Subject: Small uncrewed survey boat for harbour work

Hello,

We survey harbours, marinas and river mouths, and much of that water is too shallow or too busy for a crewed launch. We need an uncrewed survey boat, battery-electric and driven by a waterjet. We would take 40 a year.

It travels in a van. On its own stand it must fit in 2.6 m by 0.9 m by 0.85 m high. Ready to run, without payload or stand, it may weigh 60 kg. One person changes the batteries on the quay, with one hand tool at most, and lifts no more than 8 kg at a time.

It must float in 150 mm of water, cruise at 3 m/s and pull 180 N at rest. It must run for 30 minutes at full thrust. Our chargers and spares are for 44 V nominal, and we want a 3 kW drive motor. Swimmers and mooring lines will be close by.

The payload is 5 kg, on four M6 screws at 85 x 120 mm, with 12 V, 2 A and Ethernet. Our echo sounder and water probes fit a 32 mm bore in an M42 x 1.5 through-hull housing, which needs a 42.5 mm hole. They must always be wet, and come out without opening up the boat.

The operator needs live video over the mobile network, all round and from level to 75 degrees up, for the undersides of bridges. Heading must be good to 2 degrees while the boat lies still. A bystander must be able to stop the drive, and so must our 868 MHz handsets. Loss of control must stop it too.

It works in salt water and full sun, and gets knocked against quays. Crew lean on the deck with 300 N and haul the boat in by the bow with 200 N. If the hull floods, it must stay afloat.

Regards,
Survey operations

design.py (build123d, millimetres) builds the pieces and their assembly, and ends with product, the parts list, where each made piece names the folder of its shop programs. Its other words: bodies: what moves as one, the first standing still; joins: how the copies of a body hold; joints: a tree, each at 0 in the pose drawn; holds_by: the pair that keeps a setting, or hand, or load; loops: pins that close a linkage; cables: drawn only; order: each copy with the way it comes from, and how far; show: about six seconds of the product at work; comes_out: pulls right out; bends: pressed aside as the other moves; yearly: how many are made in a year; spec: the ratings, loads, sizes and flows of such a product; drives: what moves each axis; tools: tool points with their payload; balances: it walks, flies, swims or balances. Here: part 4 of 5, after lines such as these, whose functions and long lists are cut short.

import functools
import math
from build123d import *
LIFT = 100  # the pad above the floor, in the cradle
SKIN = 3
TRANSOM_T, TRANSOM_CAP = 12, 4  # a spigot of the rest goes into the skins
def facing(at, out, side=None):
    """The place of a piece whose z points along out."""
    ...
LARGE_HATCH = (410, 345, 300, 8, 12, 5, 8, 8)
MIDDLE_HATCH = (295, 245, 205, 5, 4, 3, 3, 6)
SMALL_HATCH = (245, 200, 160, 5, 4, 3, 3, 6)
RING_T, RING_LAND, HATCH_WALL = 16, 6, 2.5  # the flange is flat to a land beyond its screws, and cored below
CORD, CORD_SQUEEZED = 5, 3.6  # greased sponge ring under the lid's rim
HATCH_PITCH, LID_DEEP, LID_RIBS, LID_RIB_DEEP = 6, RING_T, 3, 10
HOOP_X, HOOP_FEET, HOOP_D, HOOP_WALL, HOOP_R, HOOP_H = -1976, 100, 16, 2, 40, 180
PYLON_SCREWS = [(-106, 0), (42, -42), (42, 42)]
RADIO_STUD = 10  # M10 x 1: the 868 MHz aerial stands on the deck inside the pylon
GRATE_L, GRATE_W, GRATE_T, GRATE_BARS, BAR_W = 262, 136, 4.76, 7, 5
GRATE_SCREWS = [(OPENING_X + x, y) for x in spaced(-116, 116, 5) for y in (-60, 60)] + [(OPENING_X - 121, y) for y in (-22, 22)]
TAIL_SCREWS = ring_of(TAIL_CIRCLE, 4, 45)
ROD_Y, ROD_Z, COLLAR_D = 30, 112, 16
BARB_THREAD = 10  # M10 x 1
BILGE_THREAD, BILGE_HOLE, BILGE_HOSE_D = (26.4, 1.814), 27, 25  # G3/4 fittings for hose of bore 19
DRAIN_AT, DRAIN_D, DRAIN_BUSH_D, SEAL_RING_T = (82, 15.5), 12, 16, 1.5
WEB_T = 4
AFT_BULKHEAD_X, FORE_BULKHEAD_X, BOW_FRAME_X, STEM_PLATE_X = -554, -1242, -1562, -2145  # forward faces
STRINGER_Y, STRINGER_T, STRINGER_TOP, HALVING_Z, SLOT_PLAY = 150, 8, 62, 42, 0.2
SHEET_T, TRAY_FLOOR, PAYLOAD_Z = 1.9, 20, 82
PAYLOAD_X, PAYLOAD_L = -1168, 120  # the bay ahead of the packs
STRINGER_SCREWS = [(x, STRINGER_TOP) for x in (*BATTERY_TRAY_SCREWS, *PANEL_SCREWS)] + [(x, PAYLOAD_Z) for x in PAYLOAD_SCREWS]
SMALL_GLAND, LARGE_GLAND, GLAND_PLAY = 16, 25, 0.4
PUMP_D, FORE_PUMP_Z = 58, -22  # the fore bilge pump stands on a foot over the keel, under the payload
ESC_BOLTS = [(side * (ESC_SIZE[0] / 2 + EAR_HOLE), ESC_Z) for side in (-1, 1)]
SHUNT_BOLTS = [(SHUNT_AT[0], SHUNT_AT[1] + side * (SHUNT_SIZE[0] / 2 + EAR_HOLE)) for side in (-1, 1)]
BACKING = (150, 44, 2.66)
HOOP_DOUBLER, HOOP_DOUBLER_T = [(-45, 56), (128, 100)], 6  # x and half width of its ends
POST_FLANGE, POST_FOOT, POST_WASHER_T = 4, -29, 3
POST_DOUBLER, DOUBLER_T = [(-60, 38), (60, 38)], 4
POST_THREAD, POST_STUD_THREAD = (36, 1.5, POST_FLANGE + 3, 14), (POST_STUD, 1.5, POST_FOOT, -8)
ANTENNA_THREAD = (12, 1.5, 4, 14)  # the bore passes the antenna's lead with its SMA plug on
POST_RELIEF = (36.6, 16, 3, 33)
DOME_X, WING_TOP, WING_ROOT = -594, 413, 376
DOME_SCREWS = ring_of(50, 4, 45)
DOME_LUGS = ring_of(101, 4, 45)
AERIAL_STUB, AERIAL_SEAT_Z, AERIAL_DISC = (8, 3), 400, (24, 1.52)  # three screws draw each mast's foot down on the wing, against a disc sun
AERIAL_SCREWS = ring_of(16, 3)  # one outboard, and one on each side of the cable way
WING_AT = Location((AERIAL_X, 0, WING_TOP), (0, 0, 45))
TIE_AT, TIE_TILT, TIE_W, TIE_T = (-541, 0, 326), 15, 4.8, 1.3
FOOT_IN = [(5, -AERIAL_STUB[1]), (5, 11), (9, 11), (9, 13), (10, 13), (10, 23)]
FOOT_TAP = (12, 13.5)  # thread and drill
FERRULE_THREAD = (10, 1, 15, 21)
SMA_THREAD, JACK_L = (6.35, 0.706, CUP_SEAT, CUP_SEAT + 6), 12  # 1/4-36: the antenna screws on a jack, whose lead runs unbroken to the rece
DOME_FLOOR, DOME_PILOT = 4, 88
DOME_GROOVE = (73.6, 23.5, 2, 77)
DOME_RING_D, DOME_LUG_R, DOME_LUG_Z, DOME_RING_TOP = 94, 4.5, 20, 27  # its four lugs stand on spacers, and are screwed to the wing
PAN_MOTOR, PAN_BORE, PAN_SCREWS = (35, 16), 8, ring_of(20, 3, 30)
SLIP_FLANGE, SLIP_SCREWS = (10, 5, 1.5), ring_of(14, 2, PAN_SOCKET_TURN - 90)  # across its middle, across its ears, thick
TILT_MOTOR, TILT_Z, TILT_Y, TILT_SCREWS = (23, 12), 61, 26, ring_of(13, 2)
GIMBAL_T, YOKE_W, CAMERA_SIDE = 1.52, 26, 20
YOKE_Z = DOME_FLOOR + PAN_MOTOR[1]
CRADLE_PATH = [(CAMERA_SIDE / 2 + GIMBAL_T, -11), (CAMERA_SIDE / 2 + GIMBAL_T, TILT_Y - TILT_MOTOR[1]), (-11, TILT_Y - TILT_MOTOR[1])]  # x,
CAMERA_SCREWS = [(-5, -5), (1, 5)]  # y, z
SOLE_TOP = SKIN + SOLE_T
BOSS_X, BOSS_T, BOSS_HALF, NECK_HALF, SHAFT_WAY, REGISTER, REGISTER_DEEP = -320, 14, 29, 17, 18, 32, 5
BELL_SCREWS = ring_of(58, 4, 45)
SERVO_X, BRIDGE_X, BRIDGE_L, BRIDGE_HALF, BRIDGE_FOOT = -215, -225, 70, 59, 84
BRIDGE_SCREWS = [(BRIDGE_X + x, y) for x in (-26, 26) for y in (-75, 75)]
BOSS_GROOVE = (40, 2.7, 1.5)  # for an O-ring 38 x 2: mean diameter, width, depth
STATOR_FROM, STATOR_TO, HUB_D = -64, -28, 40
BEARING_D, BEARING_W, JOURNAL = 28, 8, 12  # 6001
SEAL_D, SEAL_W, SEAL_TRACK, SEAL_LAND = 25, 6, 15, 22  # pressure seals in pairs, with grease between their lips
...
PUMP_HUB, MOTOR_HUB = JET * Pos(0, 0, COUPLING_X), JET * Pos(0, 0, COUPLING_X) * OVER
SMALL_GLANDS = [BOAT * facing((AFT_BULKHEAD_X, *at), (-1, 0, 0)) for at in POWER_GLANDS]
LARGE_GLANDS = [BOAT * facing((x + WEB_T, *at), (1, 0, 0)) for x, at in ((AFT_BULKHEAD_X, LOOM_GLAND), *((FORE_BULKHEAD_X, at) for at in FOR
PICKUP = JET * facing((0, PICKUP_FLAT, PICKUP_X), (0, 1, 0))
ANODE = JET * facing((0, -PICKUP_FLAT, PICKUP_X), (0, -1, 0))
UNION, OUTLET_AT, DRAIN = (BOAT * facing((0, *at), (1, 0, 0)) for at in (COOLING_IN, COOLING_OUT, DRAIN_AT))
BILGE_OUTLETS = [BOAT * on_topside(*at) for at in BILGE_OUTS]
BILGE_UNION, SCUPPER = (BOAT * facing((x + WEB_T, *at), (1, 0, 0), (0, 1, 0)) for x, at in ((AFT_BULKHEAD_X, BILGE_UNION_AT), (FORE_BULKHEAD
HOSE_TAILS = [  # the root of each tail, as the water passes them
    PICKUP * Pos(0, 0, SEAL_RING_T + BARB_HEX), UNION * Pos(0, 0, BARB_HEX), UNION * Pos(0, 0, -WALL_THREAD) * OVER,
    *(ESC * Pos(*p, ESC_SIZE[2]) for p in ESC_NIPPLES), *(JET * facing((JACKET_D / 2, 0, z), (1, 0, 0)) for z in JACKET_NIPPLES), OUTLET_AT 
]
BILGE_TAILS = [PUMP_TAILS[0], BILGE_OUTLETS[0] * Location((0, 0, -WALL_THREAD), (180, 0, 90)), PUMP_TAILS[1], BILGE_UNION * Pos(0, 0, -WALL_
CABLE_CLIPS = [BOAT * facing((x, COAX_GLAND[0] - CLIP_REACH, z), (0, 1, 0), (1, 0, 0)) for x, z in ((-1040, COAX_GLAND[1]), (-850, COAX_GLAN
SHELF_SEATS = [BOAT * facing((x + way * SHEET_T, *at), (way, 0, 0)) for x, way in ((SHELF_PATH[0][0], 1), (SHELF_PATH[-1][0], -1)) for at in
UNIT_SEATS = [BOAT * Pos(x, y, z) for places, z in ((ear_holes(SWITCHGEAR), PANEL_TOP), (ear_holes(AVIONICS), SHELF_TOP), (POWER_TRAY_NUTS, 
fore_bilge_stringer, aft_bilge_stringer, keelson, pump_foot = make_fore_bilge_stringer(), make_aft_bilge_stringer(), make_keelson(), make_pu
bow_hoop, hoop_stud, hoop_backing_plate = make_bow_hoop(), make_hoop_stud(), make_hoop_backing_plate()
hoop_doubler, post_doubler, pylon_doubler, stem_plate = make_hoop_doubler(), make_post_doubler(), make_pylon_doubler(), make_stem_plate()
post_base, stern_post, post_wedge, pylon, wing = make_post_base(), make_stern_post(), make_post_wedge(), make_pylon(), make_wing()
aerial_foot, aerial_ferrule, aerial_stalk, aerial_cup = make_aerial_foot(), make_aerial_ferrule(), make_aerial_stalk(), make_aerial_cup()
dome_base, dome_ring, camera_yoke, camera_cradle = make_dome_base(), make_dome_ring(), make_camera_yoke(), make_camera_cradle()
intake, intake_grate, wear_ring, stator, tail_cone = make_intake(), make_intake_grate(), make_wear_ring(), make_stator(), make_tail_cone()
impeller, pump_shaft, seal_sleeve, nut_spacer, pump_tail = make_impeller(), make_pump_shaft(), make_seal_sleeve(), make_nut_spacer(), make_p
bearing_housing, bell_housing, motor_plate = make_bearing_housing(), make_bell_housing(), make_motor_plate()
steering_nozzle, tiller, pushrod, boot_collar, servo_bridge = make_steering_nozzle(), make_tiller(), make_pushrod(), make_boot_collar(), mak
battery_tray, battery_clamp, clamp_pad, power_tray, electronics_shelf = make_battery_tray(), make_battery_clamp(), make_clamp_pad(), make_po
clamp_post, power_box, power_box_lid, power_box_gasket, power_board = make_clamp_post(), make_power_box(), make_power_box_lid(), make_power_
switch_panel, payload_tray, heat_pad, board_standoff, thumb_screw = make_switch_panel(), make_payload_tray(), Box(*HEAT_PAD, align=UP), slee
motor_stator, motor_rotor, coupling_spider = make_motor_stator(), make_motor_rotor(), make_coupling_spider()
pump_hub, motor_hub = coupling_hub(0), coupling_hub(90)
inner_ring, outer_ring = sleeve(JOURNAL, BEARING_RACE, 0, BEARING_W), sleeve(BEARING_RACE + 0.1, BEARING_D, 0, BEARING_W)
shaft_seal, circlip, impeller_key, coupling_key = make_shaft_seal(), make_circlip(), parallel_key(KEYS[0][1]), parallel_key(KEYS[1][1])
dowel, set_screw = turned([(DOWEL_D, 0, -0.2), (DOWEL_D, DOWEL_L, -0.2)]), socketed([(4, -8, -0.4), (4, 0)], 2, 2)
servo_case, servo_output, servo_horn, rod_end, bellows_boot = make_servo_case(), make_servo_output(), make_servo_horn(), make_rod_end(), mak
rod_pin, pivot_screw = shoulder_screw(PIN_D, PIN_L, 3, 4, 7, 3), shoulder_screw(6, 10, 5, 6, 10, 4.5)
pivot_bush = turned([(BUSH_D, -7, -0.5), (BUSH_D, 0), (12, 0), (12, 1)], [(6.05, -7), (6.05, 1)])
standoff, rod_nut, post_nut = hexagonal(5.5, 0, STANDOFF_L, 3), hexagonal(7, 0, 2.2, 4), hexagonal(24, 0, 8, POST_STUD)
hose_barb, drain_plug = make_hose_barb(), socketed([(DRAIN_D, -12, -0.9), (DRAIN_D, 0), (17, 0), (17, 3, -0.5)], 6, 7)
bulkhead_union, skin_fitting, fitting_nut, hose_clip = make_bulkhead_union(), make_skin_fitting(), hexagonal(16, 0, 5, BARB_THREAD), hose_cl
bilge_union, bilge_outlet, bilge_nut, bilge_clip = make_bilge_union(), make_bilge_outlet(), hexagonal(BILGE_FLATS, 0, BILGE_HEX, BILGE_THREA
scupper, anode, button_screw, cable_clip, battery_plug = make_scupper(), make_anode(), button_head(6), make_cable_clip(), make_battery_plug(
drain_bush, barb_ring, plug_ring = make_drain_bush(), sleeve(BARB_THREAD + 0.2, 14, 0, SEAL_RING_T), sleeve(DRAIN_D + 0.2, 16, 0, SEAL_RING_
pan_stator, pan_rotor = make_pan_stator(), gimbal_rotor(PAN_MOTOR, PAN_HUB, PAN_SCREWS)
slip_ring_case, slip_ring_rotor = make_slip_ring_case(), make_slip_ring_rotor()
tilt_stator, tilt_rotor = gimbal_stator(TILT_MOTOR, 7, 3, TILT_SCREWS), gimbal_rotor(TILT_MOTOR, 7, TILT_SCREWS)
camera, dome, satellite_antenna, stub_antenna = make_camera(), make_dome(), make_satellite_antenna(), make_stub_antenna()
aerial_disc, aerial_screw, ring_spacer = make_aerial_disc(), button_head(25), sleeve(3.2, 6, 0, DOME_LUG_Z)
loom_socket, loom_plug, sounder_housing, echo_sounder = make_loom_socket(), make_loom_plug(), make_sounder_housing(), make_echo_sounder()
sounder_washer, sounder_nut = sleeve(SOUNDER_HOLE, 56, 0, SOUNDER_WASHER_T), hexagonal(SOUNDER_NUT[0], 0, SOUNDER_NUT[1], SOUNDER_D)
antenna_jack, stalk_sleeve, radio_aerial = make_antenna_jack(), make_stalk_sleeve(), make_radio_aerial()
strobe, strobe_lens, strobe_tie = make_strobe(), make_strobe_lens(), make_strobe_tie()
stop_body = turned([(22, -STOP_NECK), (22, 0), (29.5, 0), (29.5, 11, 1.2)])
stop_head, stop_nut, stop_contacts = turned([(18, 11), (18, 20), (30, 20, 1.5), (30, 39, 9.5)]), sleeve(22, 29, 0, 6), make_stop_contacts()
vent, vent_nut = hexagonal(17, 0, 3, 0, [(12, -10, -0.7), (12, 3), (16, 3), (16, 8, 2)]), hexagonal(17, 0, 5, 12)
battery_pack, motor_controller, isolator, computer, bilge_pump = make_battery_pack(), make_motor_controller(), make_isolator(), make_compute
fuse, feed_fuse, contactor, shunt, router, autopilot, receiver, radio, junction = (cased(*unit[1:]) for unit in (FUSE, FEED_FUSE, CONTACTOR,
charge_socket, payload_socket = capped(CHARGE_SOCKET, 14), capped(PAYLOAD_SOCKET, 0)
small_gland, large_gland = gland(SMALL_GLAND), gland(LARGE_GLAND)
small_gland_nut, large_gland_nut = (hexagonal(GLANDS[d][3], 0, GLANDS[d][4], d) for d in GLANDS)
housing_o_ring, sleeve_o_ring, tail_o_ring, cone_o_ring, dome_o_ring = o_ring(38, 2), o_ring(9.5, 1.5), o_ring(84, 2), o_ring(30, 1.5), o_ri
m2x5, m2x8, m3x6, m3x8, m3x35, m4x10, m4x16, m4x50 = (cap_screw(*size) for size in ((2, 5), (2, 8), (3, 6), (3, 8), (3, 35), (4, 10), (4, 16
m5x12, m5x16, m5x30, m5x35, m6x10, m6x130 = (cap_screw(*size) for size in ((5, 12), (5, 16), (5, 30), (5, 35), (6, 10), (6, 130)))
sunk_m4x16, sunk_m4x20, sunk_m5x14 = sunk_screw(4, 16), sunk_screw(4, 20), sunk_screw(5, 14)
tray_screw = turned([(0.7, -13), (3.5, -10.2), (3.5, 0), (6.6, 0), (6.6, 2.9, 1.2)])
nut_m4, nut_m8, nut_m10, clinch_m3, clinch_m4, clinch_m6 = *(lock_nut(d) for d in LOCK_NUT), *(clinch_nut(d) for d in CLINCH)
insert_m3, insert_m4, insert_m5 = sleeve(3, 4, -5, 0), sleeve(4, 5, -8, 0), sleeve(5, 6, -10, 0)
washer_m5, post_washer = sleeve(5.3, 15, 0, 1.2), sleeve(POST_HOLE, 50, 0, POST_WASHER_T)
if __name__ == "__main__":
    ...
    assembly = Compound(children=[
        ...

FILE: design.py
        HOOP * Pos(0, 0, -SKIN) * hoop_doubler,  # Hoop doubler-1
        PYLON * Pos(0, 0, -SKIN) * pylon_doubler,  # Pylon doubler-1
        *[place * post_doubler for place in POST_PADS],  # Post doubler
        HOOP * Pos(HOOP_FEET / 2, 0, -SKIN - HOOP_DOUBLER_T) * hoop_backing_plate,  # Hoop backing plate-1
        *[HOOP * Pos(x, 0, -SKIN - HOOP_DOUBLER_T - BACKING[2]) * OVER * nut_m8 for x in (0, HOOP_FEET)],  # Hoop nut
        *[place * turn * post_wedge for turn in (OVER, Location((0, 0, -POST_GRIP), (0, 0, 180))) for place in POSTS],  # Post wedge
        *[place * post_base for place in POSTS],  # Post base
        *[place * Pos(0, 0, -POST_GRIP) * OVER * post_washer for place in POSTS],  # Post washer
        *[place * Pos(0, 0, -POST_GRIP - POST_WASHER_T) * OVER * post_nut for place in POSTS],  # Post nut
        *[place * stub_antenna for place in POSTS],  # Mobile antenna
        *[place * stern_post for place in POSTS],  # Stern post
        STOP * stop_body,  # Stop button body-1
        STOP * stop_head,  # Stop button head-1
        STOP * Pos(0, 0, -SKIN) * OVER * stop_nut,  # Stop button nut-1
        STOP * stop_contacts,  # Stop button contacts-1
        *[place * vent for place in VENTS],  # Vent
        *[place * Pos(0, 0, -wall) * OVER * vent_nut for place, wall in zip(VENTS, (SKIN, WEB_T, WEB_T))],  # Vent nut
        PYLON * pylon,  # Pylon-1
        PYLON * radio_aerial,  # Radio aerial-1
        *[PYLON * Pos(p) * OVER * insert_m5 for p in PYLON_SCREWS],  # Pylon insert
        *[PYLON * Pos(*p, -SKIN - DOUBLER_T) * OVER * washer_m5 for p in PYLON_SCREWS],  # Pylon washer
        *[PYLON * Pos(*p, -SKIN - DOUBLER_T - 1.2) * OVER * m5x16 for p in PYLON_SCREWS],  # Pylon screw
        *[HEAD * Pos(*p, WING_ROOT - WING_TOP) * insert_m4 for p in DOME_SCREWS],  # Wing insert
        BOAT * WING_AT * wing,  # Wing-1
        *[place * aerial_foot for place in AERIALS],  # Aerial foot
        *[place * Pos(0, 0, AERIAL_SEAT_Z - WING_TOP) * aerial_disc for place in AERIALS],  # Aerial disc
        *[place * Pos(*p, AERIAL_SEAT_Z - WING_TOP - AERIAL_DISC[1]) * OVER * aerial_screw for place in AERIALS for p in AERIAL_SCREWS],  # Aerial screw
        *[place * aerial_ferrule for place in AERIALS],  # Aerial ferrule
        *[place * aerial_stalk for place in AERIALS],  # Aerial stalk
        *[place * stalk_sleeve for place in AERIALS],  # Stalk sleeve
        *[place * aerial_cup for place in AERIALS],  # Aerial cup
        *[place * antenna_jack for place in AERIALS],  # Antenna jack
        *[place * satellite_antenna for place in AERIALS],  # Satellite antenna
        STROBE * strobe,  # Strobe body-1
        STROBE * strobe_lens,  # Strobe lens-1
        BOAT * Location(TIE_AT, (0, TIE_TILT, 0)) * strobe_tie,  # Strobe tie-1
        HEAD * dome_base,  # Dome base-1
        HEAD * slip_ring_case,  # Slip ring case-1
        HEAD * slip_ring_rotor,  # Slip ring rotor-1
        *[HEAD * Pos(*p, -SLIP_FLANGE[2]) * OVER * m2x5 for p in SLIP_SCREWS],  # Slip ring screw
        *[HEAD * Pos(*p, DOME_FLOOR) * m4x50 for p in DOME_SCREWS],  # Dome screw
        HEAD * Pos(0, 0, DOME_GROOVE[1] + DOME_GROOVE[2] / 2) * dome_o_ring,  # Dome O-ring-1
        HEAD * dome,  # Dome-1
        HEAD * dome_ring,  # Dome ring-1
        *[HEAD * Pos(p) * insert_m3 for p in DOME_LUGS],  # Ring insert
        *[HEAD * Pos(p) * ring_spacer for p in DOME_LUGS],  # Ring spacer
        *[HEAD * Pos(*p, DOME_RING_TOP) * m3x35 for p in DOME_LUGS],  # Ring screw
        HEAD * Pos(0, 0, DOME_FLOOR) * pan_stator,  # Pan motor stator-1
        HEAD * Pos(0, 0, DOME_FLOOR) * pan_rotor,  # Pan motor rotor-1
        *[HEAD * Pos(p) * OVER * m2x8 for p in PAN_SCREWS],  # Pan motor screw
        HEAD * camera_yoke,  # Camera yoke-1
        *[HEAD * Pos(*p, YOKE_Z + GIMBAL_T) * m2x5 for p in PAN_SCREWS],  # Yoke screw
        TILT * tilt_stator,  # Tilt motor stator-1
        TILT * Rot(0, 0, 90) * tilt_rotor,  # Tilt motor rotor-1
        *[TILT * Pos(*p, -GIMBAL_T) * OVER * m2x5 for p in TILT_SCREWS],  # Tilt motor screw
        HEAD * Pos(0, 0, TILT_Z) * camera_cradle,  # Camera cradle-1
        *[TILT * Rot(0, 0, 90) * Pos(*p, TILT_MOTOR[1] + GIMBAL_T) * m2x5 for p in TILT_SCREWS],  # Cradle screw
        HEAD * Pos(0, 0, TILT_Z) * camera,  # Camera-1
        *[HEAD * facing((CRADLE_PATH[0][0], y, TILT_Z + z), (1, 0, 0)) * m2x5 for y, z in CAMERA_SCREWS],  # Camera screw
        BOAT * intake,  # Intake-1
        BOAT * OVER * intake_grate,  # Intake grate-1
        *[BOAT * Pos(*p, -GRATE_T) * OVER * sunk_m5x14 for p in GRATE_SCREWS],  # Grate screw
        JET * Pos(0, 0, BOSS_X + BOSS_GROOVE[2] / 2) * housing_o_ring,  # Housing O-ring-1
        JET * bearing_housing,  # Bearing housing-1
        *[JET * Pos(0, 0, z) * shaft_seal for z in (HULL_SEALS_FROM, HULL_SEALS_FROM + SEAL_W)],  # Hull seal
        *[JET * Pos(0, 0, z) * outer_ring for z in (THRUST_BEARING_X, HUB_BEARING_X)],  # Bearing outer ring
        *[JET * Pos(0, 0, z) * inner_ring for z in (THRUST_BEARING_X, HUB_BEARING_X)],  # Bearing inner ring
        JET * pump_shaft,  # Pump shaft-1
        JET * Pos(0, 0, THRUST_BEARING_X - 1) * circlip,  # Circlip-1
        JET * Location(key_seat(KEYS[0][0])) * impeller_key,  # Impeller key-1
        *[JET * Location(key_seat(middle)) * coupling_key for middle in (KEYS[1][0], MOTOR_KEY)],  # Coupling key
        JET * bell_housing,  # Bell housing-1
        *[JET * Pos(*p, BELL_WALL_X) * OVER * m5x35 for p in BELL_SCREWS],  # Bell screw
        PUMP_HUB * pump_hub,  # Coupling pump hub-1
        PUMP_HUB * coupling_spider,  # Coupling spider-1
        MOTOR_HUB * motor_hub,  # Coupling motor hub-1
        *[place * facing((JOURNAL / 2 - KEY_SUNK + KEY_W + 8, 0, SET_SCREW_Z), (1, 0, 0)) * set_screw for place in (PUMP_HUB, MOTOR_HUB)],  # Set screw
        JET * motor_plate,  # Motor plate-1
        *[JET * Pos(*p, MOTOR_X) * OVER * m5x12 for p in PLATE_SCREWS],  # Plate screw
        JET * motor_stator,  # Motor stator-1
        JET * motor_rotor,  # Motor rotor-1
        *[JET * Pos(*p, PLATE_OUT[-1][1]) * m4x16 for p in MOTOR_SCREWS],  # Motor screw
        JET * wear_ring,  # Wear ring-1
        JET * impeller,  # Impeller-1
        JET * Pos(0, 0, SHAFT_GROOVES[2][1] + SHAFT_GROOVES[2][2] / 2) * sleeve_o_ring,  # Sleeve O-ring-1
        JET * seal_sleeve,  # Seal sleeve-1
        JET * stator,  # Stator-1
        *[JET * Pos(0, 0, z) * OVER * shaft_seal for z in (HUB_SEALS_TO, HUB_SEALS_TO - SEAL_W)],  # Hub seal
        *[JET * Pos(*DOWEL_AT, z - DOWEL_L / 2) * dowel for z in (STATOR_TO, STATOR_FROM)],  # Stator dowel
        JET * nut_spacer,  # Nut spacer-1
        JET * Pos(0, 0, NUT_X) * nut_m10,  # Impeller nut-1
        JET * tail_cone,  # Tail cone-1
        JET * Pos(0, 0, STATOR_TO - CONE_RING_SEAT[1] / 2) * cone_o_ring,  # Cone O-ring-1
        JET * pump_tail,  # Pump tail-1
        JET * Pos(0, 0, TAIL_GROOVE[1] + TAIL_GROOVE[2] / 2) * tail_o_ring,  # Tail O-ring-1
        *[JET * Pos(*p, TAIL_FLANGE) * m5x30 for p in TAIL_SCREWS],  # Tail screw
        ANODE * anode,  # Anode-1
        ANODE * Pos(0, 0, ANODE_SEAT) * m5x16,  # Anode screw-1
        NOZZLE * steering_nozzle,  # Steering nozzle-1
        NOZZLE * FLUSH_PORT * button_screw,  # Flush screw-1
        *[place * Pos(0, 0, NOZZLE_FLAT) * pivot_bush for place in PIVOTS],  # Pivot bush
        *[place * Pos(0, 0, BALL_FLAT) * pivot_screw for place in PIVOTS],  # Pivot screw
        TILLER * tiller,  # Tiller-1
        *[TILLER * Pos(*p, TILLER_T) * m3x8 for p in TILLER_SCREWS],  # Tiller screw
        *[TILLER * Pos(0, side * ROD_Y, TILLER_T) * standoff for side in SIDES],  # Tiller post
        *[TILLER * Pos(0, side * ROD_Y) * OVER * m3x8 for side in SIDES],  # Tiller post screw
        *[place * Pos(0, 0, ROD_FROM) * pushrod for place in RODS],  # Pushrod
        *[place * end * rod_nut for end in (Pos(0, 0, SERVO_X + ROD_END_H), Pos(0, 0, PIVOT_X - ROD_END_H) * OVER) for place in RODS],  # Rod nut
        *[place * Location((0, 0, PIN_L / 2), (0, 0, turn)) * rod_end for place, turn in zip(ROD_PINS, (0, 0, 180, 180))],  # Rod end
        *[place * rod_pin for place in ROD_PINS],  # Rod pin
        *[place * boot_collar for place in RODS],  # Boot collar

        *[place * bellows_boot for place in RODS],  # Bellows boot
        BOAT * servo_bridge,  # Servo bridge-1
        *[BOAT * Pos(*p, SOLE_TOP + SHEET_T) * m4x10 for p in BRIDGE_SCREWS],  # Bridge screw
        *[SERVO * Pos(*p, -SHEET_T) * OVER * clinch_m3 for p in SERVO_HOLES],  # Servo nut
        *[SERVO * Pos(*p, SERVO_EAR_T) * m3x8 for p in SERVO_HOLES],  # Servo screw
        SERVO * servo_case,  # Servo case-1
        SERVO * servo_output,  # Servo output-1
        SERVO * servo_horn,  # Servo horn-1
        SERVO * Pos(0, 0, HORN_FACE + HORN_T) * m3x8,  # Horn screw-1
        PICKUP * barb_ring,  # Barb sealing ring-1
        PICKUP * Pos(0, 0, SEAL_RING_T) * hose_barb,  # Hose barb-1
        UNION * bulkhead_union,  # Bulkhead union-1
        OUTLET_AT * skin_fitting,  # Skin fitting-1
        *[place * Pos(0, 0, -wall) * OVER * fitting_nut for place, wall in ((UNION, TRANSOM_T), (OUTLET_AT, TRANSOM_T), (PYLON, SKIN + DOUBLER_T))],  # Fitting nut
        *[place * Pos(0, 0, CLIP_AT) * hose_clip for place in HOSE_TAILS],  # Hose clip
        DRAIN * drain_bush,  # Drain bush-1
        DRAIN * plug_ring,  # Plug sealing ring-1
        DRAIN * Pos(0, 0, SEAL_RING_T) * drain_plug,  # Drain plug-1
        BOAT * Pos(PAYLOAD_X, 0, FORE_PUMP_Z) * pump_foot,  # Pump foot-1
        *[BOAT * place * bilge_pump for place in PUMPS],  # Bilge pump
        *[place * bilge_outlet for place in BILGE_OUTLETS],  # Bilge outlet
        BILGE_UNION * bilge_union,  # Bilge union-1
        *[place * Pos(0, 0, -wall) * OVER * bilge_nut for place, wall in zip((*BILGE_OUTLETS, BILGE_UNION), (SKIN + 0.01, SKIN + 0.01, WEB_T))],  # Bilge nut
        *[place * Pos(0, 0, CLIP_AT + 2) * bilge_clip for place in BILGE_TAILS],  # Bilge hose clip
        SCUPPER * scupper,  # Scupper valve-1
        SOUNDER * sounder_housing,  # Sounder housing-1
        SOUNDER * Pos(0, 0, SOUNDER_BED + SKIN) * sounder_washer,  # Sounder washer-1
        SOUNDER * Pos(0, 0, SOUNDER_BED + SKIN + SOUNDER_WASHER_T) * sounder_nut,  # Sounder nut-1
        SOUNDER * echo_sounder,  # Echo sounder-1
        *[place * cable_clip for place in CABLE_CLIPS],  # Cable clip
        ESC * motor_controller,  # Motor controller-1
        *[BOAT * facing((AFT_BULKHEAD_X + WEB_T + EAR_T, *at), (1, 0, 0)) * m4x16 for at in ESC_BOLTS],  # Controller screw
        *[BOAT * facing((AFT_BULKHEAD_X, *at), (-1, 0, 0)) * nut_m4 for at in ESC_BOLTS],  # Controller nut
        *[place * small_gland for place in SMALL_GLANDS],  # Small gland
        *[place * Pos(0, 0, -WEB_T) * OVER * small_gland_nut for place in (*SMALL_GLANDS, SCUPPER)],  # Small gland nut
        *[place * large_gland for place in LARGE_GLANDS],  # Large gland
        *[place * Pos(0, 0, -wall) * OVER * large_gland_nut for place, wall in zip(LARGE_GLANDS + LOOM_SOCKETS, [WEB_T] * 4 + [DOUBLER_T] + [BOX_WALL] * 2)],  # Large gland nut
        BOAT * battery_tray,  # Battery tray-1
        *[BOAT * Pos(CLAMP_X, y, TRAY_FLOOR) * OVER * clinch_m6 for y in (0, -SKID_Y, SKID_Y)],  # Clamp nut
        BOAT * payload_tray,  # Payload tray-1
        *[BOAT * Pos(*p, PAYLOAD_Z) * OVER * clinch_m6 for p in PAYLOAD_NUTS],  # Payload nut
        BOAT * Pos(*PAYLOAD_SOCKET[0], PAYLOAD_TOP) * payload_socket,  # Payload socket-1
        *[place * battery_clamp for place in (CLAMP, *(skid * OVER for skid in SKIDS))],  # Battery clamp
        *[place * m6x10 for place in SKIDS],  # Skid screw
        *[BOAT * Pos(x, 0, PACK_TOP - PACK[2]) * battery_pack for x in PACK_X],  # Battery pack
        *[BOAT * Pos(x, 0, PACK_TOP) * Pos(PACK_SOCKET) * battery_plug for x in PACK_X],  # Battery plug
        BOAT * Pos(CLAMP_X, 0, TRAY_FLOOR + SHEET_T) * clamp_post,  # Clamp post-1
        CLAMP * clamp_pad,  # Clamp pad-1
        CLAMP * Pos(0, 0, CLAMP_T) * m6x130,  # Clamp screw-1
        BOAT * Pos(0, 0, STRINGER_TOP) * power_tray,  # Power tray-1
        *[BOAT * Pos(*p, STRINGER_TOP) * insert_m3 for p in TRAY_THUMBS],  # Tray insert
        *[BOAT * Pos(*p, TRAY_TOP) * thumb_screw for p in TRAY_THUMBS],  # Tray thumb screw
        BOAT * switch_panel,  # Switch panel-1
        *[BOAT * Pos(x, side * STRINGER_Y, z + SHEET_T) * tray_screw for x, z in STRINGER_SCREWS for side in SIDES],  # Tray screw
        BOAT * electronics_shelf,  # Electronics shelf-1
        *[place * m4x16 for place in SHELF_SEATS],  # Shelf screw
        *[place * Pos(0, 0, -SHEET_T - WEB_T) * OVER * nut_m4 for place in SHELF_SEATS],  # Shelf nut
        *[place * Pos(0, 0, -SHEET_T) * OVER * clinch_m4 for place in UNIT_SEATS],  # Unit nut
        *[place * Pos(0, 0, EAR_T) * m4x10 for place in UNIT_SEATS],  # Unit screw
        BOAT * Pos(*FUSE[0], PANEL_TOP) * fuse,  # Main fuse-1
        BOAT * Pos(*FEED_FUSE[0], PANEL_TOP) * feed_fuse,  # Feed fuse-1
        BOAT * Pos(*PRECHARGE_FUSE[0], PANEL_TOP) * feed_fuse,  # Precharge fuse-1
        BOAT * Pos(*ISOLATOR[0], PANEL_TOP) * isolator,  # Isolator-1
        BOAT * Pos(*CONTACTOR[0], PANEL_TOP) * contactor,  # Contactor-1
        BOAT * Pos(*CHARGE_SOCKET[0], PANEL_TOP) * charge_socket,  # Charge socket-1
        SHUNT_SEAT * shunt,  # Shunt-1
        *[BOAT * facing((AFT_BULKHEAD_X - EAR_T, *at), (-1, 0, 0)) * m4x16 for at in SHUNT_BOLTS],  # Shunt screw
        *[BOAT * facing((AFT_BULKHEAD_X + WEB_T, *at), (1, 0, 0)) * nut_m4 for at in SHUNT_BOLTS],  # Shunt nut
        BOAT * Pos(*COMPUTER[0], SHELF_TOP) * computer,  # Computer-1
        BOAT * Pos(*ROUTER[0], SHELF_TOP) * router,  # Router-1
        BOAT * Pos(*AUTOPILOT[0], SHELF_TOP) * autopilot,  # Autopilot-1
        BOAT * Pos(*GNSS[0], SHELF_TOP) * receiver,  # Satellite receiver-1
        BOAT * Pos(*RADIO[0], SHELF_TOP) * radio,  # Radio receiver-1
        BOAT * Pos(*JUNCTION[0], SHELF_TOP) * junction,  # Junction box-1
        POWER_BOX * power_box,  # Power box-1
        LOOM_SOCKETS[0] * loom_socket,  # Forward loom socket-1
        LOOM_SOCKETS[1] * loom_socket,  # Aft loom socket-1
        LOOM_SOCKETS[0] * loom_plug,  # Forward loom plug-1
        LOOM_SOCKETS[1] * loom_plug,  # Aft loom plug-1
        *[BOAT * Pos(*p, STRINGER_TOP) * board_standoff for p in BOARD_POSTS],  # Board standoff
        POWER_BOX * Pos(BOARD_AT[0] + CONVERTER_X, BOARD_AT[1]) * heat_pad,  # Heat pad-1
        POWER_BOX * Pos(BOARD_AT) * power_board,  # Power board-1
        *[POWER_BOX * Pos(BOARD_AT) * Pos(*p, BOARD[2]) * m3x6 for p in BOARD_HOLES],  # Board screw
        *[POWER_BOX * Pos(*p, LID_Z) * insert_m3 for p in LID_SCREWS],  # Lid insert
        POWER_BOX * Pos(0, 0, BOX[2]) * power_box_gasket,  # Power box gasket-1
        POWER_BOX * Pos(0, 0, LID_Z) * power_box_lid,  # Power box lid-1
        *[POWER_BOX * Pos(*p, LID_Z + BOX_LID_T) * thumb_screw for p in LID_SCREWS],  # Lid screw
    ])


# ---- Product
AFT, FORE, STARBOARD, PORT, UPWARD, DOWNWARD = (1, 0, 0), (-1, 0, 0), (0, 1, 0), (0, -1, 0), (0, 0, 1), (0, 0, -1)
STAINLESS, ALLOY, SHEET, ACETAL = "stainless steel 316", "aluminium 6061-T6", "aluminium 5052-H32", "acetal (POM)"
ANODISED = "#17181a anodised"


def world(x, y, z):
    return [round(x, 3), round(y, 3), round(z + LIFT, 3)]


def copies(name, first, last=None):
    return [f"{name}-{k}" for k in (range(first, last + 1) if last else range(1, first + 1))]


def thread(male, d, pitch, start, end, at=(0, 0)):
    return {"male": male, "d": d, "pitch": pitch, "from": [*at, start], "to": [*at, end]}


def made(material, finish, *names, threads=None):
    return {name: {"folder": name.lower().replace(" ", "_"), "material": material, "finish": finish, **({"threads": threads} if threads else {})} for name in names}


def standard(size, *names):
    return {name: {"bought": size, "material": STAINLESS, "finish": "stainless steel"} for name in names}


def bought(name, material, finish, grams, *threads, **more):
    return {"bought": name, "material": material, "finish": finish, "grams": grams, **({"threads": list(threads)} if threads else {}), **more}


def put(names, *way):
    """A step of assembly; way is the moves that take the pieces out of their place."""
    moves = [[round(c * length, 2) for c in heading] for heading, length in zip(way[::2], way[1::2])]
    names = [names] if isinstance(names, str) else names
    return {"put": names, **({"path": moves} if len(moves) > 1 else {"from": list(way[0]), "travel": way[1]} if way else {})}


def poured(name):
    return {"put": [name], "in_place": "poured"}


def group(name, *steps):
    return {"group": name, "steps": list(steps)}


def normal(place, sign=1):
    return [round(sign * c, 5) for c in Plane(place).z_dir]


def joined(how, first, *others):
    return [[first, other, how] for other in others]


MOTOR = "brushless inrunner motor 3 kW, 44 V, 6000 rpm, 8 N m peak, keyed shaft 12, water jacket, Hall sensors and thermistor"
BEARING = "sealed ball bearing 6001-2RS, 12 x 28 x 8, stainless 440C hardened to 58 HRC, greased for life, C 4.3 kN"
COUPLING = "jaw coupling 30 x 35, 12.5 N m, both bores 12, keyed"
SERVO_NAME = "waterproof metal-geared servo 40 x 20, 25T, 7.4 V 4 A, 3.2 N m"
PAN_NAME = "brushless gimbal motor 35 x 16, hollow shaft, 12 V 3 W, 0.08 N m peak, with encoder and CAN driver"
TILT_NAME = "brushless gimbal motor 23 x 12, 12 V 2 W, 0.04 N m peak, with encoder and CAN driver"
SLIP_NAME = "flanged capsule slip ring 7.9 x 19, 12 circuits of 1 A, gold contacts, for CAN and 100 Mbit Ethernet, with leads"
STOP_NAME = "marine emergency stop mushroom switch 22 mm, IP67, 2 NC, 3 A"
STROBE_NAME = "marine LED strobe light 32 x 156, sealed, with its own cells"
GLAND_NAMES = {SMALL_GLAND: "cable gland M16 x 1.5, long thread, nylon, IP68, insert to suit the cables", LARGE_GLAND: "split cable gland M25 x 1.5 for leads with their plugs on, nylon, IP67, insert to suit the cables"}
HATCH_KINDS = [("Large", LARGE_HATCH, "black", (385, 545)), ("Middle", MIDDLE_HATCH, "white", (170, 225)), ("Small", SMALL_HATCH, "black", (135, 160))]  # grams of ring and lid
RIB_NAMES = ["First rib", "Second rib", "Third rib", "Fourth rib", "Fifth rib"]
LOOMS = [("Forward", 19), ("Aft", 17)]  # poles: neither plug goes into the other's socket
BILGE_SIZE, NYLON = "G3/4, hose 19 mm, nylon", "pa6, glass-filled"

PIECES = {
    **made("ASA", "black paint", "Fore hull", "Stern hull", "Fore deck", "Aft deck", "Transom"),
    **made("ASA", "black plastic", "Port deck strap", "Starboard deck strap", "Post wedge"),
    **made("ASA", "light grey plastic", "Aft bulkhead", "Fore bulkhead", "Bow frame", "Stem plate", "Stringer", "Hoop doubler", "Post doubler", "Pylon doubler"),
    **made("ASA", "light grey plastic", "Fore bilge stringer", "Aft bilge stringer", "Keelson", "Hatch beam", "Pylon beam", "Pump foot", *RIB_NAMES),
    **made("ASA", "#5c6066 plastic", "Bow fender"),
    **made("PETG", "white paint", "Pylon", "Wing"),
    **made("PETG", "light grey plastic", "Power box"),
    **made("foam", "white foam", "Buoyancy block", "Cradle base", "Cradle cheek"),
    **made(STAINLESS, "black paint", "Bow hoop", "Hoop stud"),
    **made(STAINLESS, "stainless steel", "Hoop backing plate", "Aerial disc", "Impeller", "Pump shaft", "Seal sleeve", "Nut spacer", "Pushrod"),
    **made(STAINLESS, "stainless steel", "Drain bush", threads=[thread(False, DRAIN_D, 1.5, 0, DRAIN_BUSH_IN[0][1])]),
    **made(STAINLESS, "stainless steel", "Aerial ferrule", threads=[thread(True, *FERRULE_THREAD)]),
    **made(ALLOY, ANODISED, "Aerial foot", threads=[thread(False, *FERRULE_THREAD[:2], FOOT_IN[-2][1], FOOT_IN[-1][1]), *(thread(False, 4, 0.7, 0, FOOT_TAP[0], at) for at in AERIAL_SCREWS)]),
    **made(ALLOY, ANODISED, "Post base", threads=[thread(True, *POST_THREAD), thread(True, *POST_STUD_THREAD), thread(False, *ANTENNA_THREAD)]),
    **made(ACETAL, "black plastic", "Stern post", threads=[thread(False, *POST_THREAD[:2], POST_FLANGE, POST_RELIEF[1])]),
    **made(ACETAL, "black plastic", "Wear ring"),
    **made("ASA", "black plastic", "Boot collar"),
    **made("ASA", "white plastic", "Aerial cup"),
    **made(ALLOY, ANODISED, "Aerial stalk", "Pump tail", "Steering nozzle", "Bearing housing", "Bell housing", "Motor plate"),
    **made(ALLOY, ANODISED, "Dome base", "Dome ring"),
    **made("aluminium A356", "black paint", "Stator", threads=[thread(False, *CONE_THREAD[:2], STATOR_RELIEF[1] + STATOR_RELIEF[2], STATOR_TO - CONE_RING_SEAT[1])]),
    **made(ALLOY, ANODISED, "Tail cone", threads=[thread(True, *CONE_THREAD)]),
    **made("aluminium A356", "black paint", "Intake"),
    **made(SHEET, ANODISED, "Camera yoke", "Camera cradle", "Tiller", "Intake grate"),
    **made(SHEET, "aluminium", "Servo bridge", "Battery tray", "Battery clamp", "Power tray", "Switch panel", "Payload tray", "Electronics shelf", "Power box lid"),
    **made(ALLOY, "aluminium", "Clamp post"),
    **made("foam", "black foam", "Power box gasket", "Clamp pad"),  # closed-cell EPDM
    **made("FR4", "green", "Power board"),
    **standard("ISO4762 M2x5", "Yoke screw", "Tilt motor screw", "Cradle screw", "Camera screw", "Slip ring screw"),
    **standard("ISO4762 M2x8", "Pan motor screw"),
    **standard("ISO4762 M3x6", "Board screw"),
    **standard("ISO4762 M3x8", "Tiller screw", "Tiller post screw", "Servo screw", "Horn screw"),
    **standard("ISO4762 M3x35", "Ring screw"),
    **standard("ISO7380 M4x6", "Flush screw"),
    **standard("ISO7380 M4x25", "Aerial screw"),
    **standard("ISO4762 M4x10", "Bridge screw", "Unit screw"),
    **standard("ISO4762 M4x16", "Motor screw", "Controller screw", "Shelf screw", "Shunt screw"),
    **standard("ISO4762 M4x50", "Dome screw"),
    **standard("ISO4762 M5x12", "Plate screw"),
    **standard("ISO4762 M5x16", "Pylon screw", "Anode screw"),
    **standard("ISO4762 M5x30", "Tail screw"),
    **standard("ISO4762 M5x35", "Bell screw"),
    **standard("ISO4762 M6x10", "Skid screw"),
    **standard("ISO4762 M6x130", "Clamp screw"),
    **standard("ISO10642 M4x16", "Short hatch screw"),
    **standard("ISO10642 M4x20", "Long hatch screw"),
    **standard("ISO10642 M5x14", "Grate screw"),
    **standard("ISO4026 M4x8", "Set screw"),
    **standard("TAPPING 3.5x13", "Tray screw"),
    **standard("ISO10511 M4", "Hatch nut", "Controller nut", "Shelf nut", "Shunt nut"),
    **standard("ISO7040 M8", "Hoop nut"),
    **standard("ISO7040 M10", "Impeller nut"),
    **standard("ISO4035 M4", "Rod nut"),
    **standard("ISO4035 M10x1", "Fitting nut"),
    **standard("ISO4035 M16x1.5", "Post nut"),
    **standard("CLINCH M3", "Servo nut"),
    **standard("CLINCH M4", "Unit nut"),
    **standard("CLINCH M6", "Clamp nut", "Payload nut"),
    **standard(f"STANDOFF M3x{BOARD_STANDOFF}", "Board standoff"),
    **standard("ISO2338 2x8", "Stator dowel"),
    **{f"Bearing {ring} ring": bought(BEARING, "stainless steel 440C, hardened", "stainless steel", grams) for ring, grams in (("inner", 6), ("outer", 15))},
    **{name: {"bought": f"INSERT {size}"} for name, size in (("Lid insert", "M3x5"), ("Tray insert", "M3x5"), ("Ring insert", "M3x5"), ("Wing insert", "M4x8"), ("Pylon insert", "M5x10"))},
    **{name: {"bought": f"ORING {size}", "material": "rubber NBR"} for name, size in (("Housing O-ring", "38x2"), ("Sleeve O-ring", "9.5x1.5"), ("Tail O-ring", "84x2"), ("Cone O-ring", "30x1.5"), ("Dome O-ring", "73x1.5"))},
    **{f"{name} hatch ring": bought(f"deck ring of a moulded screw-in inspection hatch, {size[2]} clear", "ASA", f"{colour} plastic", grams[0], thread(False, size[2], HATCH_PITCH, -CORD_SQUEEZED, -RING_T)) for name, size, colour, grams in HATCH_KINDS},
    **{f"{name} hatch lid": bought(f"lid of a moulded screw-in inspection hatch, {size[2]} clear", "ASA", f"{colour} plastic", grams[1], thread(True, size[2], HATCH_PITCH, -CORD_SQUEEZED, -LID_DEEP)) for name, size, colour, grams in HATCH_KINDS},
    **{f"{name} hatch seal": bought(f"sponge ring {size[2]} x {CORD}, closed-cell EPDM, greased", "EPDM foam", "black rubber", round(size[2] / 32, 1)) for name, size, *_ in HATCH_KINDS},
    **{f"{name} bead": bought("polyurethane marine adhesive sealant", "polyurethane rubber", "black rubber", grams) for name, grams in (("Hull seam", 30), ("Transom", 11), ("Framing", 154), ("Fore bulkhead", 5), ("Bow frame", 5), ("Deck", 402))},
    **{name: bought("rotary shaft pressure seal 15 x 25 x 6, short lip with dust lip, FKM, stainless spring, 2 bar at 6000 rpm", "rubber FKM", "black rubber", 4.5) for name in ("Hull seal", "Hub seal")},
    "Pylon washer": bought("large washer ISO 7093 M5, A4", STAINLESS, "stainless steel", 1.4),
    "Post washer": bought("large washer ISO 7093 M16, A4", STAINLESS, "stainless steel", 41),
    "Circlip": bought("shaft circlip DIN 471 12 x 1, groove 11.5 x 1.1", "stainless spring steel 301", "stainless steel", 0.5, flexible=True),
    "Impeller key": bought("parallel key DIN6885 A 4 x 4 x 20, A4", STAINLESS, "stainless steel", 2.4),
    "Coupling key": bought("parallel key DIN6885 A 4 x 4 x 12, A4", STAINLESS, "stainless steel", 1.4),
    "Motor stator": bought(MOTOR, "aluminium", "#2b4f9e anodised aluminium", 1050, *(thread(False, 4, 0.7, MOTOR_X, MOTOR_X - 9, at) for at in MOTOR_SCREWS)),
    "Motor rotor": bought(MOTOR, "steel", "bright steel", 430),
    **{f"Coupling {end} hub": bought(COUPLING, "aluminium", "aluminium", 22, {"male": False, "d": 4, "pitch": 0.7, "from": [COUPLING_D / 2, 0, SET_SCREW_Z], "to": [KEYWAY_TO, 0, SET_SCREW_Z]}) for end in ("pump", "motor")},
    "Coupling spider": bought(COUPLING, "TPU", "red plastic", 5),
    "Servo case": bought(SERVO_NAME, "pa6, glass-filled", "black plastic", 63.8),
    "Servo output": bought(SERVO_NAME, "brass", "brass", 1.2, thread(False, 3, 0.5, SPLINE_TOP, SPLINE_TOP - 6)),
    "Servo horn": bought("double servo horn 25T, arms 30, tapped M3, aluminium", "aluminium", "red anodised aluminium", 7.5, *(thread(False, 3, 0.5, HORN_FACE, HORN_FACE + HORN_T, (0, side * ROD_Y)) for side in SIDES)),
    "Rod end": bought("polymer rod end M4, bore 4", "pa6, glass-filled", "black plastic", 1.6, {"male": False, "d": ROD_D, "pitch": 0.7, "from": [ROD_END_H, 0, 0], "to": [ROD_END_H - ROD_THREAD - 2, 0, 0]}),
    "Rod pin": bought("shoulder screw 4 x 8, M3 x 4, A4", STAINLESS, "stainless steel", 1.8, thread(True, 3, 0.5, 0, -4)),
    "Pivot screw": bought("shoulder screw 6 x 10, M5 x 6, A4", STAINLESS, "stainless steel", 5.7, thread(True, 5, 0.8, 0, -6)),
    "Pivot bush": bought("flanged plain bush 6 x 8 x 8, flange 12, acetal", ACETAL, "dark grey plastic", 0.35),  # runs under water
    "Tiller post": bought("hexagon standoff M3 x 15, female-female, 5.5 across flats, A4", STAINLESS, "stainless steel", 2.4, thread(False, 3, 0.5, 0, STANDOFF_L / 2), thread(False, 3, 0.5, STANDOFF_L, STANDOFF_L / 2)),
    "Bellows boot": bought("pushrod bellows boot 15 to 4, 25 long", "rubber EPDM", "black rubber", 1.3),
    "Hose barb": bought("hose barb fitting M10x1, hose 6 mm, straight, A4", STAINLESS, "stainless steel", 12, thread(True, BARB_THREAD, 1, 0, -BARB_IN)),
    "Bulkhead union": bought("bulkhead hose union M10x1, hose 6 mm both sides, A4", STAINLESS, "stainless steel", 22, thread(True, BARB_THREAD, 1, 0, -WALL_THREAD)),
    "Skin fitting": bought("through-hull skin fitting M10x1, hose 6 mm", "ABS", "black plastic", 2.3, thread(True, BARB_THREAD, 1, 0, -WALL_THREAD)),
    "Hose clip": bought("ear clamp for hose 9 mm, A4", STAINLESS, "stainless steel", 1),
    "Bilge outlet": bought(f"through-hull skin fitting {BILGE_SIZE}", NYLON, "black plastic", 20, thread(True, *BILGE_THREAD, 0, -WALL_THREAD)),
    "Bilge union": bought(f"bulkhead hose union {BILGE_SIZE}", NYLON, "black plastic", 29, thread(True, *BILGE_THREAD, 0, -WALL_THREAD)),
    "Bilge nut": bought("backnut G3/4, nylon", NYLON, "black plastic", 3.4, thread(False, *BILGE_THREAD, 0, BILGE_HEX)),
    "Bilge hose clip": bought("worm-drive hose clamp 16 to 27, A4", STAINLESS, "stainless steel", 15),
    "Scupper valve": bought("non-return drain valve M16 x 1.5, bore 10, with rubber duckbill", "pa6", "black plastic", 6, thread(True, SMALL_GLAND, 1.5, 0, -GLAND_THREAD)),
    "Anode": bought("zinc anode 20 x 30, for a screw M5", "zinc", "zinc", 50),
    **{name: bought("knurled thumb screw DIN464 M3 x 8, A4", STAINLESS, "stainless steel", 3.8, thread(True, 3, 0.5, 0, -8)) for name in ("Lid screw", "Tray thumb screw")},
    "Ring spacer": bought("round spacer 6 x 20, bore 3.2, aluminium", "aluminium", ANODISED, 1.1),
    **{f"{name} loom socket": bought(f"sealed panel socket M23, {poles} poles, 8 A, keyed, rear thread M25 x 1.5", "pa6", "black plastic", 24, thread(True, LARGE_GLAND, 1.5, 0, -GLAND_THREAD), thread(True, *LOOM_THREAD)) for name, poles in LOOMS},
    **{f"{name} loom plug": bought(f"touch-proof cable plug M23, {poles} poles, 8 A, keyed, IP67, with a knurled collar and a cord grip", "pa6", "black plastic", 40, thread(False, *LOOM_THREAD)) for name, poles in LOOMS},
    "Sounder housing": bought("through-hull housing M42 x 1.5, bore 32, for a retractable transducer", NYLON, "black plastic", 35, thread(True, *SOUNDER_THREAD)),
    "Sounder washer": bought("hull washer 42.5 x 56 x 2", "rubber EPDM", "black rubber", 2.4),
    "Sounder nut": bought("hull nut M42 x 1.5, nylon", NYLON, "black plastic", 10, thread(False, *SOUNDER_THREAD[:2], 0, SOUNDER_NUT[1])),
    "Echo sounder": bought("retractable echo sounder 200 kHz, 12 V 1 W, RS-232, element tilted 20 degrees, keyed, with two O-rings and a cap nut", "ABS", "black plastic", 90, thread(False, *SOUNDER_THREAD[:2], SOUNDER_CAP[1], SOUNDER_THREAD[3])),
    "Heat pad": bought("self-adhesive thermal gap pad 38 x 108 x 3.5, insulating, 3 W/m K", "rubber ACM", "grey rubber", 30),
    "Cable clip": bought("self-adhesive stand-off cable clip, bundle 19, nylon", "pa66", "black plastic", 3.3),
    "Drain plug": bought("screw plug DIN908 M12x1.5, nylon", "pa6", "black plastic", 2, thread(True, DRAIN_D, 1.5, 0, -12)),
    "Barb sealing ring": bought("sealing ring DIN7603 A 10 x 14 x 1.5", "aluminium", "aluminium", 0.3),
    "Plug sealing ring": bought("sealing ring DIN7603 A 12 x 16 x 1.5, nylon", "pa6", "black plastic", 0.15),
    "Bilge pump": bought("submersible bilge pump 12 V 15 W, 22 L/min, outlet 19, with water sensor and non-return valve", "ABS", "#c8372d plastic", 210),
    "Motor controller": bought("brushless speed controller 150 A, 12S, water-cooled, sensored, CAN", "aluminium", "dark grey anodised aluminium", 420),
    "Battery pack": bought("sealed lithium battery 12S 44 V 20 Ah, with protection, 80 A fuse, thermistor and touch-proof socket", "ABS", "#27415f plastic", 5000, thread(False, *PLUG_THREAD[:2], PACK[2], PACK[2] + PLUG_THREAD[3], PACK_SOCKET)),
    "Battery plug": bought("keyed touch-proof battery plug, 2 poles 120 A, IP67, screw collar M32", "pa6", "orange plastic", 75, thread(True, *PLUG_THREAD)),
    "Charge socket": bought("keyed charging socket 60 V 20 A with its own fuse and a screw cap", "pa6", "yellow plastic", 70),
    "Payload socket": bought("sealed payload socket, 12 V 2 A and Ethernet, with a screw cap", "pa6", "grey plastic", 45),
    "Main fuse": bought("fuse 100 A 58 V DC in a covered holder", "pa6", "black plastic", 70),
    "Feed fuse": bought("blade fuse 7.5 A 58 V DC in a covered holder", "pa6", "black plastic", 14),
    "Precharge fuse": bought("time-lag fuse 0.5 A 125 V DC in a covered holder", "pa6", "black plastic", 14),
    "Isolator": bought("battery isolator switch 200 A 60 V DC, with covered studs", "pa6", "red plastic", 140),
    "Contactor": bought("sealed DC contactor 150 A, coil 12 V 3 W", "pa6", "black plastic", 190),
    "Shunt": bought("current sensor shunt 150 A, covered, CAN", "pa6", "grey plastic", 60),
    "Computer": bought("fanless video computer 12 V 15 W", "aluminium", "dark grey anodised aluminium", 380),
    "Router": bought("5G router 12 V 8 W", "aluminium", "aluminium", 240),
    "Autopilot": bought("autopilot 5 V 3 W, with inertial unit and compass", "ABS", "orange plastic", 75),

    "Satellite receiver": bought("two-antenna GNSS heading receiver 5 V 1 W", "aluminium", "aluminium", 60),
    "Radio receiver": bought("radio control receiver 868 MHz 5 V 0.5 W, with kill contact", "ABS", "black plastic", 20),
    "Junction box": bought("sealed junction box with six keyed sockets, 5 A", "pa6", "grey plastic", 65),
    "Satellite antenna": bought("helical GNSS antenna 27.5 x 59, active, 3.3 V, SMA with a seal", "PC", "black plastic", 19, thread(False, *SMA_THREAD)),
    "Antenna jack": bought("SMA jack on 2 m of RG178 with an MMCX plug", "brass", "brass", 6, thread(True, *SMA_THREAD)),
    "Stalk sleeve": bought("adhesive-lined heat-shrink sleeve 12 to 4, 44 long", "TPE", "black rubber", 0.9),
    "Radio aerial": bought("868 MHz stub aerial 82 long, needs no ground plane, M10 x 1 stud with a seal", "ABS", "black plastic", 12, thread(True, RADIO_STUD, 1, 0, -15)),
    "Mobile antenna": bought("5G stub antenna 76 long, M12 x 1.5 stud, lead with SMA plug", "ABS", "black plastic", 14, thread(True, *ANTENNA_THREAD[:2], ANTENNA_THREAD[2] + 2, ANTENNA_THREAD[3])),
    "Pan motor stator": bought(PAN_NAME, "aluminium", ANODISED, 24, *(thread(False, 2, 0.4, 0, 5, at) for at in PAN_SCREWS)),
    "Pan motor rotor": bought(PAN_NAME, "aluminium", ANODISED, 17, *(thread(False, 2, 0.4, PAN_MOTOR[1], PAN_MOTOR[1] - 4.5, at) for at in PAN_SCREWS)),
    "Tilt motor stator": bought(TILT_NAME, "aluminium", ANODISED, 10, *(thread(False, 2, 0.4, 0, 5, at) for at in TILT_SCREWS)),
    "Tilt motor rotor": bought(TILT_NAME, "aluminium", ANODISED, 6, *(thread(False, 2, 0.4, TILT_MOTOR[1], TILT_MOTOR[1] - 4.5, at) for at in TILT_SCREWS)),
    "Camera": bought("HD camera module 20 x 20 with M12 lens, 12 V 2 W", "aluminium", "black plastic", 16, *({"male": False, "d": 2, "pitch": 0.4, "from": [CAMERA_SIDE / 2, y, z], "to": [CAMERA_SIDE / 2 - 4.5, y, z]} for y, z in CAMERA_SCREWS)),
    "Slip ring case": bought(SLIP_NAME, "aluminium", ANODISED, 2),
    "Slip ring rotor": bought(SLIP_NAME, "pa6, glass-filled", "black plastic", 1.5),
    "Dome": bought("optical camera dome 80 mm with lip, polycarbonate", "PC", "clear", 48),
    "Strobe body": bought(STROBE_NAME, "ABS", "#3a1c22 plastic", 110),
    "Strobe lens": bought(STROBE_NAME, "PC", "clear", 20),
    "Strobe tie": bought("cable tie 4.8 x 530, nylon, UV-stabilised", "pa66", "black plastic", 3.3, flexible=True),
    "Stop button body": bought(STOP_NAME, "pa6", "black plastic", 14, thread(True, 22, 1.5, -STOP_NECK, -0.5)),
    "Stop button head": bought(STOP_NAME, "pa6", "red plastic", 9),
    "Stop button nut": bought(STOP_NAME, "pa6", "grey plastic", 4, thread(False, 22, 1.5, 0, 6)),
    "Stop button contacts": bought(STOP_NAME, "pa6", "grey plastic", 28),
    "Vent": bought("membrane vent plug M12 x 1.5, IP68", "pa6", "black plastic", 3, thread(True, 12, 1.5, 0, -10)),
    "Vent nut": bought("locknut M12 x 1.5, nylon", "pa6", "black plastic", 1, thread(False, 12, 1.5, 0, 5)),
    **{f"{size} gland": bought(GLAND_NAMES[d], "pa6", "light grey plastic", grams, thread(True, d, 1.5, 0, -GLAND_THREAD)) for size, d, grams in (("Small", SMALL_GLAND, 7), ("Large", LARGE_GLAND, 18))},
    **{f"{size} gland nut": bought(f"locknut M{d} x 1.5, nylon", "pa6", "light grey plastic", 2, thread(False, d, 1.5, 0, GLANDS[d][4])) for size, d in (("Small", SMALL_GLAND), ("Large", LARGE_GLAND))},
}

HATCH_NAMES = [("Large", 1), ("Large", 2), ("Middle", 1), ("Small", 1)]
LIDS = ["aft lid", "battery lid", "electronics lid", "bow lid"]
BILGE_STRINGERS, BEAMS = [*copies("Fore bilge stringer", 2), *copies("Aft bilge stringer", 2)], ["Hatch beam-1", "Pylon beam-1"]
# Screws and fittings in tapped metal go in with medium thread locker, which no join names
JOINS = [
    *joined("glue", "Cradle base-1", *copies("Cradle cheek", 2)),
    *joined("rests", "Fore hull-1", *copies("Cradle cheek", 2)),
    *joined("glue", "Fore hull-1", "Stern hull-1", "Hull seam bead-1", "Framing bead-1", "Fore bulkhead bead-1", "Bow frame bead-1", "Deck bead-1", "Stem plate-1", "Pump foot-1", "Keelson-1", *(f"{name}-1" for name in RIB_NAMES)),
    *joined("glue", "Stern hull-1", "Transom-1", "Hull seam bead-1", "Transom bead-1", "Framing bead-1", "Deck bead-1", "Keelson-1"),
    *joined("glue", "Framing bead-1", "Aft bulkhead-1", *copies("Stringer", 2), *BILGE_STRINGERS),
    *joined("glue", "Deck bead-1", "Hull seam bead-1", "Transom-1", "Aft bulkhead-1", "Fore bulkhead-1", "Bow frame-1", *BILGE_STRINGERS, *BEAMS, "Port deck strap-1", "Starboard deck strap-1", "Pylon doubler-1"),
    *([f"{name}-1", f"{name} bead-1", "glue"] for name in ("Transom", "Fore bulkhead", "Bow frame")),
    *([seat, f"Bilge pump-{k}", "glue"] for k, seat in enumerate(("Stern hull-1", "Pump foot-1"), 1)),  # only its strainer base is bonded
    *joined("glue", "Aft deck-1", "Fore deck-1", "Transom-1", "Deck bead-1", "Port deck strap-1", "Starboard deck strap-1", "Pylon doubler-1", *copies("Post doubler", 2)),
    *joined("glue", "Fore deck-1", "Deck bead-1", "Port deck strap-1", "Starboard deck strap-1", "Hoop doubler-1", "Stem plate-1", "Bow fender-1"),
    *joined("glue", "Aft bulkhead-1", *copies("Buoyancy block", 4), *copies("Stringer", 2), *BILGE_STRINGERS, "Keelson-1"),
    *joined("glue", "Fore bulkhead-1", *copies("Buoyancy block", 5, 6), *copies("Stringer", 2), *copies("Fore bilge stringer", 2)),
    *([beam, girder, "glue"] for beam in BEAMS for girder in copies("Fore bilge stringer", 2)),
    *([f"{name} bilge stringer-{side}", f"Buoyancy block-{k + side}", "glue"] for name, k in (("Aft", 0), ("Fore", 2), ("Fore", 4)) for side in (1, 2)),
    *([f"Buoyancy block-{block}", f"Cable clip-{k}", "glue"] for k, block in enumerate((5, 3, 1, 5), 1)),
    *joined("glue", "Transom-1", *copies("Boot collar", 2), *copies("Stringer", 2), *copies("Aft bilge stringer", 2), "Drain bush-1"),
    *joined("glue", "Battery clamp-1", "Clamp pad-1"),
    *joined("glue", "Power tray-1", "Heat pad-1"),
    *joined("glue", "Strobe body-1", "Strobe lens-1"),  # sold as one sealed unit
    *joined("weld", "Bow hoop-1", *copies("Hoop stud", 2)),
    *([f"{a}-{k}", f"{b}-{k}", "glue"] for k in (1, 2) for a, b in (("Aerial ferrule", "Aerial stalk"), ("Aerial stalk", "Aerial cup"), ("Aerial cup", "Antenna jack"), ("Aerial ferrule", "Stalk sleeve"), ("Aerial stalk", "Stalk sleeve"))),
    *([f"Boot collar-{k}", f"Bellows boot-{k}", "glue"] for k in (1, 2)),
    # From here to the tie, "glue" is the sealant that a screwed fitting and its screws are bedded on
    *joined("glue", "Aft deck-1", "Pylon-1", *copies("Large hatch ring", 2), *copies("Post wedge", 2)),
    *joined("glue", "Fore deck-1", "Large hatch ring-2", "Middle hatch ring-1", "Small hatch ring-1", *copies("Hoop stud", 2)),
    *([f"Post wedge-{k}", f"Post base-{k}", "glue"] for k in (1, 2)),
    *joined("glue", "Wing-1", "Pylon-1", "Dome base-1", *copies("Aerial foot", 2), *copies("Aerial disc", 2)),
    *joined("glue", "Fore hull-1", "Sounder housing-1"),
    *joined("glue", "Intake-1", "Stern hull-1", "Transom-1"),
    *joined("glue", "Transom-1", "Bulkhead union-1", "Skin fitting-1"),
    *joined("glue", "Aft deck-1", *copies("Bilge outlet", 2)),
    *joined("glue", "Aft bulkhead-1", "Bilge union-1"),
    *joined("glue", "Fore bulkhead-1", "Scupper valve-1"),
    *joined("glue", "Power tray-1", "Power box-1"),
    *joined("tie", "Strobe tie-1", "Pylon-1", "Strobe body-1"),
    *joined("press", "Pylon-1", *copies("Pylon insert", 3), *copies("Wing insert", 4)),  # all inserts are melted in
    *joined("press", "Power box-1", *copies("Lid insert", 4)),
    *joined("press", "Wing-1", *copies("Ring insert", 4)),
    *([seat, f"Tray insert-{k}", "press"] for k, seat in enumerate(("Stringer-1", "Keelson-1"), 1)),
    *joined("press", "Bearing housing-1", *copies("Hull seal", 2), "Bearing outer ring-1"),
    *joined("press", "Stator-1", *copies("Hub seal", 2), *copies("Stator dowel", 2)),
    *joined("press", "Pump shaft-1", "Bearing inner ring-1"),
    *joined("snap", "Pump shaft-1", "Circlip-1"),
    *joined("press", "Steering nozzle-1", *copies("Pivot bush", 2)),
    *joined("press", "Servo bridge-1", *copies("Servo nut", 4)),
    *joined("press", "Battery tray-1", *copies("Clamp nut", 3)),
    *joined("press", "Switch panel-1", *copies("Unit nut", 12)),
    *joined("press", "Power tray-1", *copies("Unit nut", 25, 26), *copies("Board standoff", 6)),
    *joined("press", "Payload tray-1", *copies("Unit nut", 27, 28), *copies("Payload nut", 4)),
    *joined("press", "Electronics shelf-1", *copies("Unit nut", 13, 24)),
]

HATCH_FIXINGS = [(copies("Long hatch screw", 8), copies("Hatch nut", 8)), (copies("Long hatch screw", 9, 16), copies("Hatch nut", 9, 16)), (copies("Short hatch screw", 6), copies("Hatch nut", 17, 22)), (copies("Short hatch screw", 7, 12), copies("Hatch nut", 23, 28))]

JET_STEPS = [
    put("Intake-1"),
    group("shaft", put("Pump shaft-1"), put("Impeller key-1", UPWARD, 10)),
    put("@shaft", AFT, 360),
    group("thrust bearing", put("Bearing housing-1"), put("Hull seal-1", AFT, 20), put("Hull seal-2", AFT, 15), put(["Bearing outer ring-1", "Bearing inner ring-1"], FORE, 15)),
    put("Housing O-ring-1", FORE, 60),
    put("@thrust bearing", FORE, 60),
    put("Circlip-1", FORE, 30),
    put("Coupling key-1", UPWARD, 10),
    put("Bell housing-1", FORE, 40),
    put(copies("Bell screw", 4), FORE, 90),
    put("Coupling pump hub-1", FORE, 50),
    put("Set screw-1", UPWARD, 40),
    put("Coupling spider-1", FORE, 40),
    group("motor", put(["Motor stator-1", "Motor rotor-1"]), put("Motor plate-1", AFT, 30), put(copies("Motor screw", 4), AFT, 35), put("Coupling key-2", UPWARD, 10), put("Coupling motor hub-1", AFT, 20), put("Set screw-2", UPWARD, 15)),
    put("@motor", FORE, 45),
    put(copies("Plate screw", 4), FORE, 20),
    put("Wear ring-1", AFT, 110),
    put("Impeller-1", AFT, 100),
    put("Sleeve O-ring-1", AFT, 55),
    put("Seal sleeve-1", AFT, 60),
    group("stator", put("Stator-1"), put("Hub seal-1", FORE, 15), put("Hub seal-2", FORE, 10), put("Stator dowel-1", AFT, 8), put("Stator dowel-2", FORE, 8)),
    put("@stator", AFT, 60),
    put(["Bearing outer ring-2", "Bearing inner ring-2"], AFT, 50),
    put("Nut spacer-1", AFT, 45),
    put("Impeller nut-1", AFT, 40),
    group("servo", put("Servo bridge-1"), put(copies("Servo nut", 4), UPWARD, 5), put(["Servo case-1", "Servo output-1"], DOWNWARD, 35), put(copies("Servo screw", 4), DOWNWARD, 15), put("Servo horn-1", DOWNWARD, 10), put("Horn screw-1", DOWNWARD, 12)),
    put("@servo", UPWARD, 110),
    put(copies("Bridge screw", 4), UPWARD, 15),
]
STERN_STEPS = [
    group("cone", put("Tail cone-1"), put("Cone O-ring-1", FORE, 12)),
    put("@cone", AFT, 50),
    group("tiller", put("Tiller-1"), put(copies("Tiller post", 2), UPWARD, 10), put(copies("Tiller post screw", 2), DOWNWARD, 12)),
    group("nozzle", put("Steering nozzle-1"), put("@tiller", UPWARD, 15), put(copies("Tiller screw", 2), UPWARD, 12), put("Pivot bush-1", UPWARD, 10), put("Pivot bush-2", DOWNWARD, 10), put("Flush screw-1", normal(NOZZLE * FLUSH_PORT), 10)),
    group("tail", put("Pump tail-1"), put("Tail O-ring-1", FORE, 12), put("Barb sealing ring-1", PORT, 5), put("Hose barb-1", PORT, 12), put("Anode-1", STARBOARD, 10), put("Anode screw-1", STARBOARD, 40)),
    put("@tail", AFT, 60),
    put(copies("Tail screw", 4), AFT, 35),
    put("@nozzle", AFT, 30),
    put("Pivot screw-1", UPWARD, 20),
    put("Pivot screw-2", DOWNWARD, 20),
    put(copies("Boot collar", 2), AFT, 15, UPWARD, 40),
    put(copies("Bellows boot", 2), AFT, 8, UPWARD, 40),
    put(copies("Pushrod", 2), AFT, 290),
    put(copies("Rod nut", 3, 4), AFT, 12, UPWARD, 20),
    put(copies("Rod end", 3, 4), AFT, 12, UPWARD, 20),
    put(copies("Rod nut", 2), FORE, 80, UPWARD, 150),
    put(copies("Rod end", 2), FORE, 80, UPWARD, 150),
    put(copies("Rod pin", 4), UPWARD, 30),
    put(["Bulkhead union-1", "Skin fitting-1"], AFT, 45),
    put(copies("Fitting nut", 2), FORE, 30, UPWARD, 150),
    put("Plug sealing ring-1", AFT, 5),
    put("Drain plug-1", AFT, 15),
]
